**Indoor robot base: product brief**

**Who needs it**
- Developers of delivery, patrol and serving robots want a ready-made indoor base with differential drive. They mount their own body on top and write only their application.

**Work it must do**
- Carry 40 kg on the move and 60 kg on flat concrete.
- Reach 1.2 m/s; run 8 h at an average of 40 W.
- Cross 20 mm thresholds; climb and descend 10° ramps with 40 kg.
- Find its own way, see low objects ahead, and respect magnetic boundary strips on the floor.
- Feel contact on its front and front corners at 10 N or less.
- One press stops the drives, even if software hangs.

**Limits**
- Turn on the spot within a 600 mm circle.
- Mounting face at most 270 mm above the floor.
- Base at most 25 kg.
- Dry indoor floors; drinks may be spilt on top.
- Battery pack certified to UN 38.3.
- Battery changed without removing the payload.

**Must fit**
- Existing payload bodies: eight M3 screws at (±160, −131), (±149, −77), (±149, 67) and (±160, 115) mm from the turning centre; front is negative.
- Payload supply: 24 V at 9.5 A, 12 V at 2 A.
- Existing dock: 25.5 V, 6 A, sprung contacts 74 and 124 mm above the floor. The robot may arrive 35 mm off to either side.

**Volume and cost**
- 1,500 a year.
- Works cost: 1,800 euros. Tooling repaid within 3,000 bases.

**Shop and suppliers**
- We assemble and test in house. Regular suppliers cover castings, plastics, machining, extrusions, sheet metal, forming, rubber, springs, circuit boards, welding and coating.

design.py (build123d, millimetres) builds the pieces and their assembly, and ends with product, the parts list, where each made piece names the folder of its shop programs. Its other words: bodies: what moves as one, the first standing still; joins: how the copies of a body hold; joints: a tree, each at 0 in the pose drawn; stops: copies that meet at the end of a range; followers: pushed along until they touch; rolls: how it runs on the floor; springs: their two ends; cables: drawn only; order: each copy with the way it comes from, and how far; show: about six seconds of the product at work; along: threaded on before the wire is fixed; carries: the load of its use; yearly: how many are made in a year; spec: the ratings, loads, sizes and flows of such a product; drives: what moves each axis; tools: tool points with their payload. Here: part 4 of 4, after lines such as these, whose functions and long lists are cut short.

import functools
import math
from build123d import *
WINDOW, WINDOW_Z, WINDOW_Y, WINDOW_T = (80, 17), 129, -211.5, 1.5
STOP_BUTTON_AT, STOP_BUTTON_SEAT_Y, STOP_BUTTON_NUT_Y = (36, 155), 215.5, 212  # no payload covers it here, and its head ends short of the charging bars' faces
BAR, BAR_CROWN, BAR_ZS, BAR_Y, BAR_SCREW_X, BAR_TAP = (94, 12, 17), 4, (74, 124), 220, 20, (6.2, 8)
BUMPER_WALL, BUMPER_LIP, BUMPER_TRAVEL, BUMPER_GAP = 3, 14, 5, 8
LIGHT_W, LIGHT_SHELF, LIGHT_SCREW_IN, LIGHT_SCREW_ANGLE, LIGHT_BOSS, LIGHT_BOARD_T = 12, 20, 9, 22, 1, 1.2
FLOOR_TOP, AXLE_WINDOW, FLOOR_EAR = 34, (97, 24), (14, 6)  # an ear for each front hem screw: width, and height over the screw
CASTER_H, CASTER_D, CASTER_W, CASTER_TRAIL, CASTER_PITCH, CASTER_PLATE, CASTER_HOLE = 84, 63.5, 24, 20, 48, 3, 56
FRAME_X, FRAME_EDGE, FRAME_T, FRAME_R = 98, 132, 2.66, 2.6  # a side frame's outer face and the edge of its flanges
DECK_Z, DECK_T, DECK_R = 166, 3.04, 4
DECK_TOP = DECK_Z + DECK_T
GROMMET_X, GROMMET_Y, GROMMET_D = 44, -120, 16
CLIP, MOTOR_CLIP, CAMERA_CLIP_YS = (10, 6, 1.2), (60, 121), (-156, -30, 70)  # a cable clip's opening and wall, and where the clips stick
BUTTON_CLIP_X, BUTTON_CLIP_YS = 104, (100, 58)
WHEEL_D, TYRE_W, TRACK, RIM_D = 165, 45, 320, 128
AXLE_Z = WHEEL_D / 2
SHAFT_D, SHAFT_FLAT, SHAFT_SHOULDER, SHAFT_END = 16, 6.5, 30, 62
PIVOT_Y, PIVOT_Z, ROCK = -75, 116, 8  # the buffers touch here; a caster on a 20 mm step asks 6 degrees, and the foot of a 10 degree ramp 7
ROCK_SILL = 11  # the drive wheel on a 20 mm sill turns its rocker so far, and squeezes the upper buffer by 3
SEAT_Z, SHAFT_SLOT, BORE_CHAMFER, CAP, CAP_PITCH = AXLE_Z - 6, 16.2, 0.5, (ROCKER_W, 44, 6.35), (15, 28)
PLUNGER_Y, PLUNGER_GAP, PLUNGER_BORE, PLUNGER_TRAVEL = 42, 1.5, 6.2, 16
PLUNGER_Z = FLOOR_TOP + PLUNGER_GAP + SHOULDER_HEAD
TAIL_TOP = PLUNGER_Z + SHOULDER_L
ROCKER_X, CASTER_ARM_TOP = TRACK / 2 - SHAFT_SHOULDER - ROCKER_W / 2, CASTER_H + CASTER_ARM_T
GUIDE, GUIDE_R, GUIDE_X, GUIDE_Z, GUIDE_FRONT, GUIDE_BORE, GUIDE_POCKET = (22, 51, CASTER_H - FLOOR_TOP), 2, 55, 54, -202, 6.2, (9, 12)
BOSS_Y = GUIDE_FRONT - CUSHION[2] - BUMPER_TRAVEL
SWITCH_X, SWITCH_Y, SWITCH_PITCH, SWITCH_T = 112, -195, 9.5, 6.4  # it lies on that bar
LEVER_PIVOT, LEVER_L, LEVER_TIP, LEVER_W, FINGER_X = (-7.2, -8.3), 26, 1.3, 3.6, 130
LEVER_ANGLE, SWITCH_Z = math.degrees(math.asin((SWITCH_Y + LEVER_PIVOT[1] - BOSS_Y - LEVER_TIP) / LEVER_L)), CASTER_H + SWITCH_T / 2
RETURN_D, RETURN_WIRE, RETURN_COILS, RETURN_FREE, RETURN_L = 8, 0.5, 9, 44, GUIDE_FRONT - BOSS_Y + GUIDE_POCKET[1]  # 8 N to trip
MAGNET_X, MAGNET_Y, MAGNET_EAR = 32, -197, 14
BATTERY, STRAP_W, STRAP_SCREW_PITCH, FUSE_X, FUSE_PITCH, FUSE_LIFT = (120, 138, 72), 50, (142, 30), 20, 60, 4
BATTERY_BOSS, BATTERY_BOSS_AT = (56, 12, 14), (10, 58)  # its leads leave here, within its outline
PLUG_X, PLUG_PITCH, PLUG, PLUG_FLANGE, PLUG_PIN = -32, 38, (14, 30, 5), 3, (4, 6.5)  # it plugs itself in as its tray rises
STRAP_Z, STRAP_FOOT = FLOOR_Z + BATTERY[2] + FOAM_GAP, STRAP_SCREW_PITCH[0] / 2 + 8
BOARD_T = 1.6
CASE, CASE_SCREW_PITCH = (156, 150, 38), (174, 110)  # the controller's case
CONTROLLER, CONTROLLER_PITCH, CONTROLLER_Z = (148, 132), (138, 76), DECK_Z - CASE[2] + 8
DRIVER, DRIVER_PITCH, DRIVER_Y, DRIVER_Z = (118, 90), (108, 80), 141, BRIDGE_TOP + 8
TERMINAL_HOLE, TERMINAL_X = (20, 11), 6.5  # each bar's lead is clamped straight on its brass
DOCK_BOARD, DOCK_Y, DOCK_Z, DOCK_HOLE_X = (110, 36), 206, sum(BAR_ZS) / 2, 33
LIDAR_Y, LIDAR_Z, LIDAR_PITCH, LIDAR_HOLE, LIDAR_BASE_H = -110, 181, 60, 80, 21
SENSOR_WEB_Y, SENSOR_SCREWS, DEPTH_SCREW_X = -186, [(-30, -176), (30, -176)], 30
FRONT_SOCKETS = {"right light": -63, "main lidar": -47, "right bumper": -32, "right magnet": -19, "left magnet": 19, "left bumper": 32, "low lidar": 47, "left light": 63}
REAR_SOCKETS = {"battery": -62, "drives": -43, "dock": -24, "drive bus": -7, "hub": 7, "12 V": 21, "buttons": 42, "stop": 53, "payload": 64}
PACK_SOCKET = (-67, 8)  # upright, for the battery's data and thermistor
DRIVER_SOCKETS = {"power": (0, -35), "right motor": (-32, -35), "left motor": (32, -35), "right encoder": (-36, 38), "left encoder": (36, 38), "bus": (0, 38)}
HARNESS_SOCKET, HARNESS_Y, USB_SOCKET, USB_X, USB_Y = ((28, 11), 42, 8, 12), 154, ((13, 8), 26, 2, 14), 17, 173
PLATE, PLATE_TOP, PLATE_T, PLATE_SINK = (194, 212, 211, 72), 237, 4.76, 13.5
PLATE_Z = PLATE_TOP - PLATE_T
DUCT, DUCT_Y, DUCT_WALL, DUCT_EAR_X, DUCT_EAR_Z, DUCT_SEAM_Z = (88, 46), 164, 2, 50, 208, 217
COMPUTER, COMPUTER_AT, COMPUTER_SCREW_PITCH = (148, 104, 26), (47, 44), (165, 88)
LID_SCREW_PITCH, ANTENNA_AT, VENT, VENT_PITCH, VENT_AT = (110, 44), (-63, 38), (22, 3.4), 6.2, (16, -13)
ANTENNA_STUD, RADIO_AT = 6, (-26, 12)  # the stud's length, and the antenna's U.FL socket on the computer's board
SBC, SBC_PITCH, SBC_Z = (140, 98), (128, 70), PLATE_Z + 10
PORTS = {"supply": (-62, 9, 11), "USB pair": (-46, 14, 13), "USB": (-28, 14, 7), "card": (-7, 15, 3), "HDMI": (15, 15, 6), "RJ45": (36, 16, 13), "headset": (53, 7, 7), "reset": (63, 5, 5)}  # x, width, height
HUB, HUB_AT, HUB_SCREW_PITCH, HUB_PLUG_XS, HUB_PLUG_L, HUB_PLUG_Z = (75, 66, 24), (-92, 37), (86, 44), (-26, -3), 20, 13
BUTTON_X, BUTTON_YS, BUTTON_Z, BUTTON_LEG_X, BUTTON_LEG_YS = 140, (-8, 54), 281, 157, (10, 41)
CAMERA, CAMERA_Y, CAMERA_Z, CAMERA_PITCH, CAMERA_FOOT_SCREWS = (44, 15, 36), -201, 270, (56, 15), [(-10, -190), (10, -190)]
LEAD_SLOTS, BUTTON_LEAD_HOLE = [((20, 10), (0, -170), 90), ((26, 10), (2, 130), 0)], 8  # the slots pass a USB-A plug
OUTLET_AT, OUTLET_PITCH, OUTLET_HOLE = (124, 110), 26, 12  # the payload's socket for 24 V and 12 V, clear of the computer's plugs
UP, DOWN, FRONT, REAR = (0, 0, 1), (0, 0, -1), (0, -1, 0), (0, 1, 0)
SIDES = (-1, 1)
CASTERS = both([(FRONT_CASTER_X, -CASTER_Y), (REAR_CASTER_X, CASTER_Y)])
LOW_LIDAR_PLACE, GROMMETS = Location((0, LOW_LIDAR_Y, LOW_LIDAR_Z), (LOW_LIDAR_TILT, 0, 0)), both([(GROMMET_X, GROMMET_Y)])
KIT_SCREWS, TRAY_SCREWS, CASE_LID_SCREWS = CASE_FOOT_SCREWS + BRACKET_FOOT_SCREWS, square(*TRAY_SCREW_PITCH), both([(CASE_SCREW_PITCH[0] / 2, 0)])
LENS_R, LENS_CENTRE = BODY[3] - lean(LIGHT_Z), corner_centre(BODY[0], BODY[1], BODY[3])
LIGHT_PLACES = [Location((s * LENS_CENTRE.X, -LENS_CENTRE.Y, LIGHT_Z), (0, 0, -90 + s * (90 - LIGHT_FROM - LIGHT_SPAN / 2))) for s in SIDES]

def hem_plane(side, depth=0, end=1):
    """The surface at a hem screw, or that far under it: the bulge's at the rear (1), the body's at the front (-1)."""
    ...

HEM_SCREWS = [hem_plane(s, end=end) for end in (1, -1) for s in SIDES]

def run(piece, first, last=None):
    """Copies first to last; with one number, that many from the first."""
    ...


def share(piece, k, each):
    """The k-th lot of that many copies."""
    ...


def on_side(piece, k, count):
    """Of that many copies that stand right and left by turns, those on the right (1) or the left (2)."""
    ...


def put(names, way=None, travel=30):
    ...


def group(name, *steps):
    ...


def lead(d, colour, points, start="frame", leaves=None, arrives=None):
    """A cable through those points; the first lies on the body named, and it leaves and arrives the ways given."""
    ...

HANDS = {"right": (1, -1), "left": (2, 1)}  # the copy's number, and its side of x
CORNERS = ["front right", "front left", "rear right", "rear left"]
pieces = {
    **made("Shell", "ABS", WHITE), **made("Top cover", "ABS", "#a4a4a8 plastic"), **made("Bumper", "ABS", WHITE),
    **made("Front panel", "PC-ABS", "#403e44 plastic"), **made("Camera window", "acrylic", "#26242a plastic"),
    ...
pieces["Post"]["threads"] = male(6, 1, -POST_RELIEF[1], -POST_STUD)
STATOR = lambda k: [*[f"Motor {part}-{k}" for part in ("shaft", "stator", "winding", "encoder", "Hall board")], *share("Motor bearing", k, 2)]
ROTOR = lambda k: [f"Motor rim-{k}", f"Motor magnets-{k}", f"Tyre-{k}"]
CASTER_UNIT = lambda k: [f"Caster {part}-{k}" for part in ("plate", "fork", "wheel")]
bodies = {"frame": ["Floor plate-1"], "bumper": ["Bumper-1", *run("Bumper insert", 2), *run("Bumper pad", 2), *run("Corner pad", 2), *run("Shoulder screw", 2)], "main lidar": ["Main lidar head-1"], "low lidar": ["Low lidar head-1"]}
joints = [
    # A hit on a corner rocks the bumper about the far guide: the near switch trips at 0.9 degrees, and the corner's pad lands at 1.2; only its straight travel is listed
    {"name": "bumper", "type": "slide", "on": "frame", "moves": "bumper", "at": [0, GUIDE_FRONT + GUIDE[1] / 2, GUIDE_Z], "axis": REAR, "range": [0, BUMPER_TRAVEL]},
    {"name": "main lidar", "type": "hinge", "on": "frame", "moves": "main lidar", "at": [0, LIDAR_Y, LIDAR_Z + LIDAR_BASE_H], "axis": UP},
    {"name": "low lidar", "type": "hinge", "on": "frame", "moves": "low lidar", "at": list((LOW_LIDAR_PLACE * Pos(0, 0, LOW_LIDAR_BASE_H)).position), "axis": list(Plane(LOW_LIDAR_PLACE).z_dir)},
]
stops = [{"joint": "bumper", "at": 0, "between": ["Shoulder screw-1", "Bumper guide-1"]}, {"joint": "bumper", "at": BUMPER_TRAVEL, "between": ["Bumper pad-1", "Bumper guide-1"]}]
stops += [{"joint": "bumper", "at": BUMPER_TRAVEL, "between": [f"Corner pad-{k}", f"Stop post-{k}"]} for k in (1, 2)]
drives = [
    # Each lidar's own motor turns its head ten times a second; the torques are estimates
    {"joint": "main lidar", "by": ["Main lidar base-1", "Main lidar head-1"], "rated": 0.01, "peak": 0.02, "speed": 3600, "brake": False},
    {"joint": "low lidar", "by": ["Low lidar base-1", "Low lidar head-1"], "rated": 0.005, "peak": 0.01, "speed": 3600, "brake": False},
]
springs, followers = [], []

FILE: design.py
for hand, (k, s) in HANDS.items():
    bodies[f"{hand} rocker"] = [f"Rocker-{k}", *share("Bush", k, 2), *share("Buffer", k, 2), f"Clamp cap-{k}", *share("Clamp screw", k, 4), *STATOR(k),
                                f"Caster arm-{k}", *share("Arm screw", k, 4), f"Caster plate-{k}", *share("Caster screw", k, 4)]
    bodies[f"{hand} wheel"], bodies[f"{hand} lever"] = ROTOR(k), [f"Switch lever-{k}"]
    bodies[f"{hand} plunger"] = [f"Plunger {part}-{k}" for part in ("screw", "washer", "nut")]
    joints += [
        {"name": f"{hand} rocker", "type": "hinge", "on": "frame", "moves": f"{hand} rocker", "at": [s * ROCKER_X, PIVOT_Y, PIVOT_Z], "axis": [1, 0, 0], "range": [-ROCK, ROCK_SILL], "holds_by": "load"},
        {"name": f"{hand} plunger", "type": "slide", "on": f"{hand} rocker", "moves": f"{hand} plunger", "at": [s * ROCKER_X, PLUNGER_Y, (SEAT_Z + TAIL_TOP) / 2], "axis": UP, "range": [0, PLUNGER_TRAVEL]},
        {"name": f"{hand} wheel", "type": "hinge", "on": f"{hand} rocker", "moves": f"{hand} wheel", "at": [s * TRACK / 2, 0, AXLE_Z], "axis": [1, 0, 0]},
        {"name": f"{hand} switch", "type": "hinge", "on": "frame", "moves": f"{hand} lever", "at": [s * (SWITCH_X + LEVER_PIVOT[0]), SWITCH_Y + LEVER_PIVOT[1], SWITCH_Z], "axis": [0, 0, s], "range": [0, 16]},
    ]
    stops += [{"joint": f"{hand} rocker", "at": ROCK_SILL, "between": [f"Buffer-{2 * k - 1}", f"{hand.title()} side frame-1"]},
              {"joint": f"{hand} rocker", "at": -ROCK, "between": [f"Buffer-{2 * k}", "Floor plate-1"]},
              {"joint": f"{hand} plunger", "at": 0, "between": [f"Plunger washer-{k}", f"Rocker-{k}"]}]
    followers.append({"joint": f"{hand} plunger", "between": [f"Plunger screw-{k}", "Floor plate-1"], "toward": -1})
    springs.append({"copy": f"Rocker spring-{k}", "from": [f"{hand} plunger", [s * ROCKER_X, PLUNGER_Y, PLUNGER_Z]], "to": [f"{hand} rocker", [s * ROCKER_X, PLUNGER_Y, SEAT_Z]]})
    followers.append({"joint": f"{hand} switch", "between": [f"Switch lever-{k}", "Bumper-1"], "toward": -1})
    drives.append({"joint": f"{hand} wheel", "by": [f"Motor stator-{k}", f"Motor magnets-{k}"], "rated": 6, "peak": 18, "speed": 834, "brake": False})  # direct drive; 834 degrees a second is 1.2 m/s
    springs.append({"copy": f"Bumper spring-{k}", "from": ["bumper", [s * GUIDE_X, BOSS_Y, GUIDE_Z]], "to": ["frame", [s * GUIDE_X, BOSS_Y + RETURN_L, GUIDE_Z]]})
for k, (corner, (x, y)) in enumerate(zip(CORNERS, CASTERS), 1):
    bodies[f"{corner} fork"], bodies[f"{corner} caster"] = [f"Caster fork-{k}"], [f"Caster wheel-{k}"]
    joints += [
        {"name": f"{corner} swivel", "type": "hinge", "on": f"{corner.split()[1]} rocker" if y < 0 else "frame", "moves": f"{corner} fork", "at": [x, y, 73], "axis": UP},
        {"name": f"{corner} caster", "type": "hinge", "on": f"{corner} fork", "moves": f"{corner} caster", "at": [x, y + math.copysign(CASTER_TRAIL, y), CASTER_D / 2], "axis": [1, 0, 0]},
    ]

FRAME_NUTS = lambda k: {"up": on_side("Frame nut", k, 4) + on_side("Caster nut", k, 4), "down": on_side("Deck nut", k, 12)}
PRESSED = {
    "Floor plate-1": run("Tray nut", 4), "Front bridge-1": run("Bridge nut", 2) + run("Bracket nut", 4),
    "Rear bridge-1": run("Bridge nut", 3, 6) + run("Caster nut", 5, 8) + run("Hanger nut", 2) + run("Hem nut", 2),
    **{f"{hand.title()} side frame-1": FRAME_NUTS(k)["up"] + FRAME_NUTS(k)["down"] for hand, (k, s) in HANDS.items()},
    "Deck-1": run("Panel nut", 4) + run("Shell standoff", 4) + run("Socket nut", 6), "Battery strap-1": run("Strap nut", 4) + run("Fuse holder standoff", 4),
    "Heat spreader-1": run("Driver standoff", 4), "Controller case-1": run("Case nut", 6) + run("Controller standoff", 4) + run("Battery socket nut", 2),
    "Payload plate-1": run("Computer standoff", 4), "Computer case-1": run("Lid nut", 4), "Computer lid-1": ["Lid standoff-1"],
    "Bumper-1": run("Bumper insert", 2), "Cable cone-1": run("Cone insert", 2), **{f"Rocker-{k}": share("Bush", k, 2) for k in (1, 2)},
}
GLUED = {
    "Front panel-1": ["Camera window-1"], "Battery strap-1": ["Battery pad-1"], "Heat spreader-1": ["Thermal pad-1"], "Bumper-1": run("Bumper pad", 2) + run("Corner pad", 2),
    "Right side frame-1": ["Cable clip-1"], "Left side frame-1": ["Cable clip-2"], "Payload plate-1": run("Cable clip", 3, 7),
}
joins = [[name, host, how] for how, hosts in (("press", PRESSED), ("glue", GLUED)) for host, names in hosts.items() for name in names]
joins += [*[[f"Computer {part}-1", "Computer board-1", "solder"] for part in ("ports", "headers")], *[[f"Motor shaft-{k}", f"Clamp cap-{k}", "clamp"] for k in (1, 2)]]

order = [
    put("Floor plate-1"), put(run("Tray nut", 4), UP), put(run("Magnetic sensor", 2), UP), put(run("Magnetic sensor screw", 2), DOWN),
    group("depth camera", put("Sensor bracket-1"), put("Depth camera-1", FRONT), put(run("Depth camera screw", 2), REAR, 70)),
    group("tilted lidar", put("Low lidar bracket-1"), put(["Low lidar base-1", "Low lidar head-1"], Plane(LOW_LIDAR_PLACE).z_dir, 50), put(run("Low lidar screw", 4), -Plane(LOW_LIDAR_PLACE).z_dir, 15)),
    group("driver", put("Heat spreader-1"), put(run("Driver standoff", 4), DOWN), put("Thermal pad-1", UP), put("Driver board-1", UP), put(run("Driver screw", 4), UP)),
    group("front carriage", put("Front bridge-1"), put(run("Bridge nut", 2), UP, 60), put(run("Bracket nut", 4), DOWN, 60), put(run("Grommet", 2), UP), put(run("Panel grommet", 2), FRONT),
          put("@depth camera", UP), put(run("Bracket screw", 2), UP, 100), put("@tilted lidar", UP, 60), put(run("Bracket screw", 3, 4), UP, 100)),
    group("rear carriage", put("Rear bridge-1"), put(run("Bridge nut", 3, 6), UP, 60), put(run("Caster nut", 5, 8), UP), put(run("Hanger nut", 2), FRONT, 15),
          *[put(f"Hem nut-{k}", -hem_plane(s).z_dir, 15) for k, s in HANDS.values()], put("@driver", UP), put(run("Spreader screw", 4), DOWN, 60)),
    put("@front carriage", UP, 110), put("@rear carriage", UP, 110), put(run("Bridge screw", 6), DOWN),
    *[step for hand, (k, s) in HANDS.items() for step in (
        group(f"{hand} side", put(f"{hand.title()} side frame-1"), put(FRAME_NUTS(k)["up"], UP, 10), put(FRAME_NUTS(k)["down"], DOWN, 10), put(f"Cable clip-{k}", (-s, 0, 0))),
        group(f"{hand} rocker", put(f"Rocker-{k}"), put(f"Bush-{2 * k - 1}", (-s, 0, 0)), put(f"Bush-{2 * k}", (s, 0, 0)), put(f"Buffer-{2 * k - 1}", UP), put(f"Buffer-{2 * k}", DOWN),
              put(f"Rocker spring-{k}", DOWN, 50), put(f"Plunger screw-{k}", DOWN, 90), put(f"Plunger washer-{k}", UP, 40), put(f"Plunger nut-{k}", UP, 40),
              put(f"Caster arm-{k}", DOWN), put(share("Arm screw", k, 4), DOWN, 50), put(CASTER_UNIT(k), DOWN), put(share("Caster screw", k, 4), DOWN, 100)))],
    group("undercarriage", put("Pivot shaft-1"),
          *[put(name, (s, 0, 0), 60) for hand, (k, s) in HANDS.items() for name in (f"@{hand} side", f"@{hand} rocker", f"Pivot sleeve-{k}", f"Pivot screw-{k}")]),
    put("@undercarriage", UP, 200), put(run("Frame screw", 4), DOWN),
    *[step for k in (3, 4) for step in (put(CASTER_UNIT(k), DOWN, 90), put(share("Caster screw", k, 4), DOWN, 100))],
    *[step for k in (1, 2) for step in (put(STATOR(k) + ROTOR(k), DOWN, 170), put(f"Clamp cap-{k}", DOWN, 80), put(share("Clamp screw", k, 4), DOWN, 100))],
    *[step for hand, (k, s) in HANDS.items() for step in (
        group(f"{hand} stop", put(f"Bumper stop-{k}"), put([f"Bumper switch-{k}", f"Switch lever-{k}"], UP), put(share("Switch screw", k, 2), UP),
              put(f"Stop post-{k}", DOWN, 50), put(f"Stop post screw-{k}", DOWN, 70)), put(f"@{hand} stop", FRONT, 90))],
    put(run("Stop screw", 4), UP, 100),
    group("bumper unit", put("Bumper-1"), put(run("Bumper insert", 2), REAR, 90), put(run("Bumper pad", 2) + run("Corner pad", 2), REAR, 90), put(run("Bumper spring", 2), REAR, 90),
          put(run("Bumper guide", 2), REAR, 90), put(run("Shoulder screw", 2), REAR, 100)),
    put("@bumper unit", FRONT, 90), put(run("Guide screw", 4), DOWN), put(run("Guide screw", 5, 8), UP, 100),
    group("strap", put("Battery strap-1"), put(run("Strap nut", 4), UP, 80), put(run("Fuse holder standoff", 4), DOWN, 80), put("Battery pad-1", DOWN, 80),
          put(["Fuse holder-1", "Battery plug-1"], UP), put(run("Fuse holder screw", 4), UP)),
    group("battery", put("Battery tray-1"), put("Battery-1", UP), put("@strap", UP, 90), put(run("Strap screw", 4), DOWN)),
    group("controller", put("Controller case-1"), put(run("Case nut", 6), DOWN, 45), put(run("Controller standoff", 4), DOWN), put(run("Battery socket nut", 2), UP, 45),
          put("Battery socket-1", DOWN), put(run("Battery socket screw", 2), DOWN), put("Controller board-1", UP, 40), put(run("Controller screw", 4), UP, 40)),
    group("deck", put("Deck-1"), put(run("Panel nut", 2), REAR, 15), put(run("Panel nut", 3, 4), FRONT, 15), put(run("Shell standoff", 4) + run("Socket nut", 6), DOWN),
          put("@controller", DOWN), put(run("Case screw", 4), UP), put(["Harness socket-1", *run("USB socket", 2)], UP), put(run("Socket screw", 6), UP),
          put(run("Lidar spacer", 4), UP), put(["Main lidar base-1", "Main lidar head-1"], UP), put(run("Lidar screw", 4), DOWN, 60)),
    put("@deck", UP, 90), put(run("Deck screw", 8), UP, 60), put(run("Post", 4), UP, 70),
    # The leads are plugged into the controller through the deck's hatch and windows before the lid goes on.
    put("Controller lid-1", UP, 70), put(run("Case screw", 5, 6), UP, 70),
    group("shell", put("Shell-1"), put(run("Light board", 2), UP), put(run("Light lens", 2), UP), put(run("Light screw", 4), DOWN)),
    put("@shell", UP, 220), *[put(f"Hem screw-{k}", p.z_dir) for k, p in enumerate(HEM_SCREWS, 1)], put("Top cover-1", UP, 50), put(run("Cover screw", 4), UP, 60),
    put("Duct half-2", UP, 70), put(run("Duct nut", 2), FRONT, 10),
    group("front panel", put("Front panel-1"), put("Camera window-1", FRONT)),
    put("@front panel", FRONT, 130), put(run("Panel screw", 2), FRONT, 50),
    group("rear panel", put("Rear panel-1"), put(run("Charging bar", 2), REAR), put(run("Bar screw", 4), FRONT, 60),
          put(run("Ring terminal", 2), FRONT, 60), put(run("Terminal screw", 2), FRONT, 60), put("Dock board-1", FRONT, 50), put(run("Dock board screw", 2), FRONT, 60),
          put("Stop button-1", REAR, 45), put("Button nut-3", FRONT, 50)),
    group("cone", put("Cable cone-1"), put(run("Cone insert", 2), DOWN)),
    group("computer lid", put("Computer lid-1"), put("Lid standoff-1", DOWN)),
    group("computer case", put("Computer case-1"), put(run("Lid nut", 4), DOWN), put("Antenna-1", UP), put("Antenna nut-1", DOWN), put("@computer lid", UP), put(run("Lid screw", 4), UP)),
    group("buttons", put("Button bracket-1"), put(run("Push button", 2), UP, 45), put(run("Button nut", 2), DOWN, 50)),
    group("docking camera", put("Camera bracket-1"), put("Docking camera-1", FRONT), put(run("Camera screw", 4), FRONT)),
    group("payload plate", put("Payload plate-1"), put(run("Computer standoff", 4), DOWN), put(run("Cable clip", 3, 7), DOWN), put(["Cone grommet-1", *run("Lead grommet", 2)], UP),
          put("@cone", UP), put(run("Cone screw", 2), DOWN), put([f"Computer {part}-1" for part in ("board", "ports", "headers")], UP, 40),
          put(run("Computer board screw", 4), UP, 40), {"put": ["@computer case"], "path": [[0, 1.4, 0], [0, 0, 50]]}, put(run("Equipment screw", 4), UP, 60), put("@buttons", UP, 60), put("@docking camera", UP, 60),
          put(["Hub case-1", "Hub lid-1"], UP, 60), put("Payload socket-1", UP, 60), put(run("Equipment screw", 5, len(KIT_SCREWS)), UP, 60)),
    put("@payload plate", UP, 30), put(run("Plate screw", 4), UP, 70),
    # The plate's three plugs go into the deck's sockets from behind, and the leads of dock board and stop button are long enough to be plugged with the rear panel held off.
    put("Duct half-1", REAR, 80), put(run("Duct screw", 2), REAR, 70),
    put("@rear panel", REAR, 70), put(run("Panel screw", 3, 4), REAR, 40), put(run("Hanger screw", 2), REAR, 40),
    put("@battery", DOWN, 110), put(run("Tray screw", 4), DOWN),
]

# Rails: battery 22.2 V (25.2 V full), 48 A with everything at its peak, through the 50 A fuse on the strap, the blind-mate plug and two 4 mm2 silicone leads.
#   drive rail 24 V, 12 A rated and 36 A for a second, precharged and then closed by the 40 A stop relay; two 4 mm2 leads to the driver, which makes its own 12, 5 and 3.3 V.
#   payload rails, behind their own relay: 24 V 9.5 A through a 10 A breaker that resets itself, and 12 V 2 A from a converter with a fuse of its own; to the socket on the plate,
#   the 24 V by two 1.5 mm2 leads.
#   dock 25.5 V 6 A, from the bars through the dock board's switch and ideal diode, with a 10 A fuse at each end of its lead. The diode keeps the bars dead off the dock;
#   the board itself ends the charge at 24.87 V (25.0 at most), or above 45 C at the pack's thermistor. The pack's gauge reports current and cells on a serial port,
#   and by them the controller can end it sooner.
#   12 V 3 A from the controller's converter, 1.7 A at most: computer with hub and cameras 1.35 A, both relay coils 0.15 A, corner lights 0.07 A, the driver's standby 0.14 A.
#   5 V 3 A from its second converter: lidars and magnetic sensors. 3.3 V 0.3 A for the processor.
# Hub motors: a three-phase bridge each on the driver (18 A peak), by a 3 x 1.5 mm2 lead; Hall sensors, encoder and thermistor by a nine-core lead. They have no brake.
#   The driver shorts their windings by itself unless its processor runs and asks otherwise; 2.5 s after all power is gone, the robot can be pushed freely.
# Lidars: a serial port each on the controller. Controller and depth camera: devices on the hub, which the computer's USB feeds. Docking camera: the computer's USB.
# Bumper switches and magnetic sensors: an input each on the controller. Lights: its low-side switch.
# Stop button: normally closed. It opens the relay's coil, the precharge and the driver's enable line, which holds all upper transistors off even if the relay sticks;
#   the driver, on standby through the bus lead, then shorts the windings without its processor, and they resist pushing.
# Power button: it feeds the robot's own two converters. Brake button: an input, on which the driver frees the wheels. There is no fan.
SOCKET_Y, SOCKET_Z, DRIVER_TOP, FUSE_Z = CONTROLLER[1] / 2 - 5.5, CONTROLLER_Z + BOARD_T + 3.4, DRIVER_Z + BOARD_T + 1, STRAP_Z + FUSE_LIFT + 6
UNDER_PLATE, REAR_PORT_Y, PORT_Z = PLATE_Z - 3.5, COMPUTER_AT[1] + COMPUTER[1] / 2 - 2.5, SBC_Z + BOARD_T + 5
PACK_Y, PLUG_SIDE, CASE_UNDER = BATTERY_BOSS_AT[1] - BATTERY_BOSS[1] / 2, PLUG_X + PLUG[0] / 2, DECK_Z - CASE[2] - 5
PLUG_Z, INLET_Z = STRAP_Z + FUSE_LIFT + PLUG[2] / 2, DECK_Z - CASE[2] - PLUG[2] / 2
DOCK_SOCKET_X, DOCK_SOCKET_Y = DOCK_BOARD[0] / 2 - 5, DOCK_Y - BOARD_T - 4


def front_socket(name):
    """The last stretch of a lead into the controller's front edge."""
    return [(FRONT_SOCKETS[name], -SOCKET_Y - reach, SOCKET_Z) for reach in (15, 0)]


def rear_socket(name, aside=0):
    """The first stretch of a lead out of the controller's rear edge."""
    return [(REAR_SOCKETS[name] + aside, SOCKET_Y + reach, SOCKET_Z) for reach in (-3, 21)]


def driver_socket(name, aside=0):
    """The last stretch of a lead down into the driver."""
    x, y = DRIVER_SOCKETS[name]
    return [(x + aside, DRIVER_Y + y, DRIVER_TOP + reach) for reach in (12, 0)]


def through_clip(above):
    """Rearward along a side frame, through its clip."""
    return [(FRAME_X - FRAME_T - CLIP[1] / 2, MOTOR_CLIP[0] + along, MOTOR_CLIP[1] + above) for along in (-8, -4, 4, 8)]


def up_to_deck(x, y, socket):
    """The last stretch of a lead into the back of a panel socket."""
    return [(x, y - 11, DECK_TOP - socket[3] - 12), (x, y, DECK_TOP - socket[3])]


def up_the_duct(x, side, lane):
    """From the harness socket up the duct, and out through a notch at its end."""
    end = side * DUCT[0] / 2
    return [(x, HARNESS_Y, DECK_TOP + 3), (x, HARNESS_Y, 198), ((x + end) / 2 - 5 * side, DUCT_Y + lane / 2 - 3, 222), *[(end + side * k, DUCT_Y + lane, UNDER_PLATE - 0.5) for k in (-6, 4)]]


def up_through(x, y, z):
    """The last stretch of a lead that runs forward under the plate, and turns up through it."""
    return [(x, y + 11, UNDER_PLATE - 4), (x, y, PLATE_Z + 1), (x, y, z)]


def to_port(name, x):
    """Up through the slot behind the computer, and forward into a port."""
    port, y = COMPUTER_AT[0] + PORTS[name][0], LEAD_SLOTS[1][1][1]
    return [(x, y, PLATE_Z + 2), ((x + port) / 2, y - 3, PORT_Z - 1), (port, y - 16, PORT_Z), (port, REAR_PORT_Y, PORT_Z - 1.5)]

cables = [
    lead(4, "red", [(FUSE_X + 12, PACK_Y, FUSE_Z - 3), (FUSE_X + 12, 11, FUSE_Z)], leaves=FRONT, arrives=FRONT),
    lead(4, "red", [(FUSE_X - 22, -8, FUSE_Z + 1), (PLUG_SIDE, -8, PLUG_Z)]),
    lead(4, "black", [(4, PACK_Y, FUSE_Z - 3), (-4, 22, FUSE_Z - 2), (PLUG_SIDE, 7, PLUG_Z)], leaves=FRONT, arrives=(-1, 0, 0)),
    lead(2.5, "grey", [(-6, PACK_Y, FUSE_Z - 3), (-13, 26, FUSE_Z - 2), (PLUG_SIDE, 11.5, PLUG_Z)], leaves=FRONT, arrives=(-1, 0, 0)),
    *[lead(4, colour, [(PLUG_SIDE, y, INLET_Z), (-12, 22 + y, CASE_UNDER), (-22 + aside, 66, CASE_UNDER), (-34 + aside, 96, 122), (-54 + aside, 102, 134), *rear_socket("battery", aside)[::-1]], leaves=(1, 0, 0))
      for colour, y, aside in (("red", -8, 3.6), ("black", 4, -3.6))],
    lead(2.5, "grey", [(PLUG_X - PLUG[0] / 2, 0, INLET_Z), (-60, 18, CASE_UNDER), (-70, 70, CASE_UNDER), (-73, 92, 138), (-70, 72, 156), (-67, 24, 160), (*PACK_SOCKET, SOCKET_Z)], leaves=(-1, 0, 0), arrives=DOWN),
    *[lead(4, colour, [*rear_socket("drives", aside), (aside - 20, 102, 134), *driver_socket("power", aside)]) for colour, aside in (("red", -3.6), ("black", 3.6))],
    lead(3, "grey", [*rear_socket("drive bus"), (-8, 120, 138), (-3, 166, 128), *driver_socket("bus")]),
    lead(4, "black", [*rear_socket("dock"), (-32, 130, 150), (-52, 176, 150), (-76, 172, 146), (-80, 146, 128), (-86, 164, 106), (-82, 190, DOCK_Z + 1), (-66, DOCK_SOCKET_Y, DOCK_Z), (-DOCK_SOCKET_X, DOCK_SOCKET_Y, DOCK_Z)]),
    *[lead(2.5, colour, [(TERMINAL_X, BAR_Y - 8, z), (TERMINAL_X + 1, 203, z), (22, 194, z), (62, 194, z), (78, 197, (z + DOCK_Z + aside) / 2), (66, DOCK_SOCKET_Y, DOCK_Z + aside), (DOCK_SOCKET_X, DOCK_SOCKET_Y, DOCK_Z + aside)], leaves=FRONT)
      for colour, z, aside in (("black", BAR_ZS[0], -2), ("red", BAR_ZS[1], 2))],
    lead(3, "black", [(0, LIDAR_Y, LIDAR_Z), (-3, LIDAR_Y + 1, 164), (-28, -97, 146), *front_socket("main lidar")], leaves=DOWN),
    lead(3, "black", [tuple((LOW_LIDAR_PLACE * Pos(10, 27.8, 7)).position), (11, -129, 159), (30, -102, 150), *front_socket("low lidar")], leaves=REAR),
    lead(3.5, "black", [(0, SENSOR_WEB_Y, WINDOW_Z - 4), (0, -174, WINDOW_Z - 4), (-32, -146, 124), (-66, -104, 128), (-86, -62, 138), (-86, 40, 142), (-80, 92, 149), (-48, 124, 143), *up_to_deck(-USB_X, USB_Y, USB_SOCKET)], arrives=UP),
    lead(3.5, "black", [*rear_socket("hub"), (14, 125, 136), *up_to_deck(USB_X, USB_Y, USB_SOCKET)], arrives=UP),
    lead(2.5, "grey", [*rear_socket("stop"), (50, 104, 134), (44, 140, 138), (STOP_BUTTON_AT[0], 172, 150), (STOP_BUTTON_AT[0], STOP_BUTTON_SEAT_Y - 31, STOP_BUTTON_AT[1])], arrives=REAR),
    *[lead(d, colour, [*rear_socket(socket, aside), ((REAR_SOCKETS[socket] + x) / 2 + aside, 116, SOCKET_Z + 2), *up_to_deck(x + aside, HARNESS_Y, HARNESS_SOCKET)], arrives=UP)
      for d, colour, socket, x, aside in ((3.5, "black", "12 V", -8, 0), (3.5, "grey", "buttons", 0, 0), (3, "black", "payload", 8, -2.5), (3, "red", "payload", 8, 2.5))],
    # on the plate
    lead(3, "black", [(0, CAMERA_Y, CAMERA_Z), (0, -196, CAMERA_Z), (0, -180, 256), (0, -175, 240), *[(0, y, UNDER_PLATE) for y in (-162, -150, -125, -85, -45, -16, 55, 85)], (6, 119, UNDER_PLATE - 4), *to_port("USB", 9)], arrives=FRONT),
    lead(3, "black", [*up_the_duct(-11, -1, -4), (-58, 148, UNDER_PLATE), (-46, 132, UNDER_PLATE), (-16, 130, UNDER_PLATE - 4), *to_port("supply", -5)], arrives=FRONT),
    lead(3, "black", [(HUB_AT[0] + 23, HUB_AT[1] + HUB[1] / 2 - 2.5, PLATE_TOP + 11.5), (-62, 106, 250), (-26, 132, 254), (0, 120, PORT_Z + 4), (COMPUTER_AT[0] + PORTS["USB pair"][0], REAR_PORT_Y, PORT_Z + 3)], leaves=REAR, arrives=FRONT),
    *[lead(3, colour, [*up_the_duct(5 + 3 * n, 1, 1.6 + 3.1 * n), (84 + 2 * n, 156 + 2 * n, UNDER_PLATE), (101 + 3 * n, 134, UNDER_PLATE - 2), *up_through(OUTLET_AT[0] - 3.1 + 3.1 * n, OUTLET_AT[1], PLATE_TOP)], arrives=UP)
      for n, colour in enumerate(("black", "red", "grey"))],
    # The antenna's coaxial lead is long enough to be plugged into the computer's board with the case held off
    lead(1.1, "black", [(COMPUTER_AT[0] + x, COMPUTER_AT[1] + y, z) for x, y, z in
                        ((*ANTENNA_AT, PLATE_TOP + COMPUTER[2] - ANTENNA_STUD), (-63, 30, 249), (-60, -2, 249), (-44, -16, 248), (-28, -4, 246), (*RADIO_AT, SBC_Z + BOARD_T + 0.5))], leaves=DOWN),
]
for n, y in zip((0, 2), BUTTON_YS):  # twin leads to the brake and power buttons
    x, clips = BUTTON_CLIP_X + 2.6 * (n - 1), [c + along for c in BUTTON_CLIP_YS if c > y + 30 for along in (7, -7)]
    lane = [(78 + 2 * n, 146 + 2 * n, UNDER_PLATE), *[(x, along, UNDER_PLATE) for along in clips], (BUTTON_X - 12, y + 20, UNDER_PLATE - 2)]
    cables.append(lead(2.5, "grey", [*up_the_duct(2.6 * n - 5, 1, 2.6 * n - 6.6), *lane, *up_through(BUTTON_X, y, BUTTON_Z - 31)], arrives=UP))
for s, plug, y in zip(SIDES, HUB_PLUG_XS, (2.2, -2.2)):  # the hub's leads are fed down the cone by their plain ends
    x, rear, z = HUB_AT[0] + plug, HUB_AT[1] + HUB[1] / 2 + HUB_PLUG_L, PLATE_TOP + HUB_PLUG_Z
    top, foot = Vector(-13, DUCT_Y - 3 + y, 282), Vector(x + 7, rear + 15, z + 2)
    slope = [tuple(top + (foot - top) * k / 3) for k in range(4)]
    rise = [(s * USB_X, USB_Y, DECK_TOP - 3), (s * USB_X, USB_Y, 192), (2 * s, DUCT_Y + y, 226), (2, DUCT_Y + y, 250), (1, DUCT_Y + y, 272)]
    cables.append(lead(3.5, "black", [*rise, *slope, (x, rear, z)], arrives=FRONT))
for hand, (k, s) in HANDS.items():
    side = lambda *points: [(s * x, y, z) for x, y, z in points]
    shaft_end, light = TRACK / 2 - SHAFT_END, (LIGHT_PLACES[k - 1] * Pos(LENS_R - LIGHT_SHELF + 2, 0, LIGHT_BOARD_T + 1.5)).position
    cables += [
        lead(5, "black", [*side((shaft_end + 8, 0, AXLE_Z + 2), (76, 12, 92), (80, 30, 112), *through_clip(-2), (84, 92, 122), (56, 105, 128)), *driver_socket(f"{hand} motor")], f"{hand} rocker", leaves=(-s, 0, 0)),
        lead(4, "grey", [*side((shaft_end + 8, 0, AXLE_Z - 2.5), (72, 8, 88), (76, 26, 116), *through_clip(2.5), (84, 100, 130), (48, 158, 124)), *driver_socket(f"{hand} encoder")], f"{hand} rocker", leaves=(-s, 0, 0)),
        lead(2, "black", [*side((SWITCH_X - 9.9, SWITCH_Y + 1, SWITCH_Z + 1.5), (90, -194, 90), (73, -191, 92), (66, -166, 92), (60, -126, 97), (34, -92, 130)), *front_socket(f"{hand} bumper")], leaves=(-s, 0, 0)),
        lead(2, "grey", [*side((MAGNET_X, MAGNET_Y + MAGNET_EAR + 5, FLOOR_TOP + 9), (MAGNET_X + 2, -148, FLOOR_TOP + 9), (GROMMET_X - 1, GROMMET_Y - 5, 56),
                               (GROMMET_X, GROMMET_Y, CASTER_H - 4), (GROMMET_X, GROMMET_Y, CASTER_H + 10), (23, -96, 128)), *front_socket(f"{hand} magnet")]),
        *[lead(1, colour, [(x, y, z + above) for x, y, z in (light, *side((156, -153, 190), (143, -124, 184), (110, -104, 180), (80, -100, 168), (66, -90, 146)), *front_socket(f"{hand} light"))])
          for colour, above in (("red", 0.5), ("black", -0.5))],
    ]

SWIVELS = [f"{corner} swivel" for corner in CORNERS]
product = {
    "name": "Athena 2.0 indoor robot base",
    "yearly": 1500,
    "pieces": pieces,
    "bodies": bodies,
    "joins": joins,
    "joints": joints,
    "stops": stops,
    "followers": followers,
    "springs": springs,
    "drives": drives,
    "rolls": {"along": FRONT, "wheels": [*[[f"{hand} wheel", f"Tyre-{k}"] for hand, (k, s) in HANDS.items()], *[[f"{corner} caster", f"Caster wheel-{k}"] for k, corner in enumerate(CORNERS, 1)]]},
    "tools": [{"on": "Payload plate-1", "at": [0, 0, PLATE_TOP], "payload_kg": 40}],
    "carries": [{"on": ["Payload plate-1"], "newtons": 590}],  # 60 kg on flat concrete
    "cables": cables,
    "order": order,
    "show": [
        {"move": {"main lidar": 720, "low lidar": 720, SWIVELS[0]: 180, SWIVELS[1]: -180}, "seconds": 1},
        {"move": {"roll": 500, "main lidar": 2160, "low lidar": 2160}, "seconds": 2},
        {"move": {"bumper": BUMPER_TRAVEL}, "seconds": 0.5},
        {"move": {"bumper": 0, **dict(zip(SWIVELS, (0, 0, 180, -180)))}, "seconds": 0.8},
        {"move": {"roll": 0, "main lidar": 3600, "low lidar": 3600}, "seconds": 2},
    ],
    "spec": {"size": [428, 460, None], "grams": 22000, "volts": 24, "watts": 40, "run_hours": 8},
}
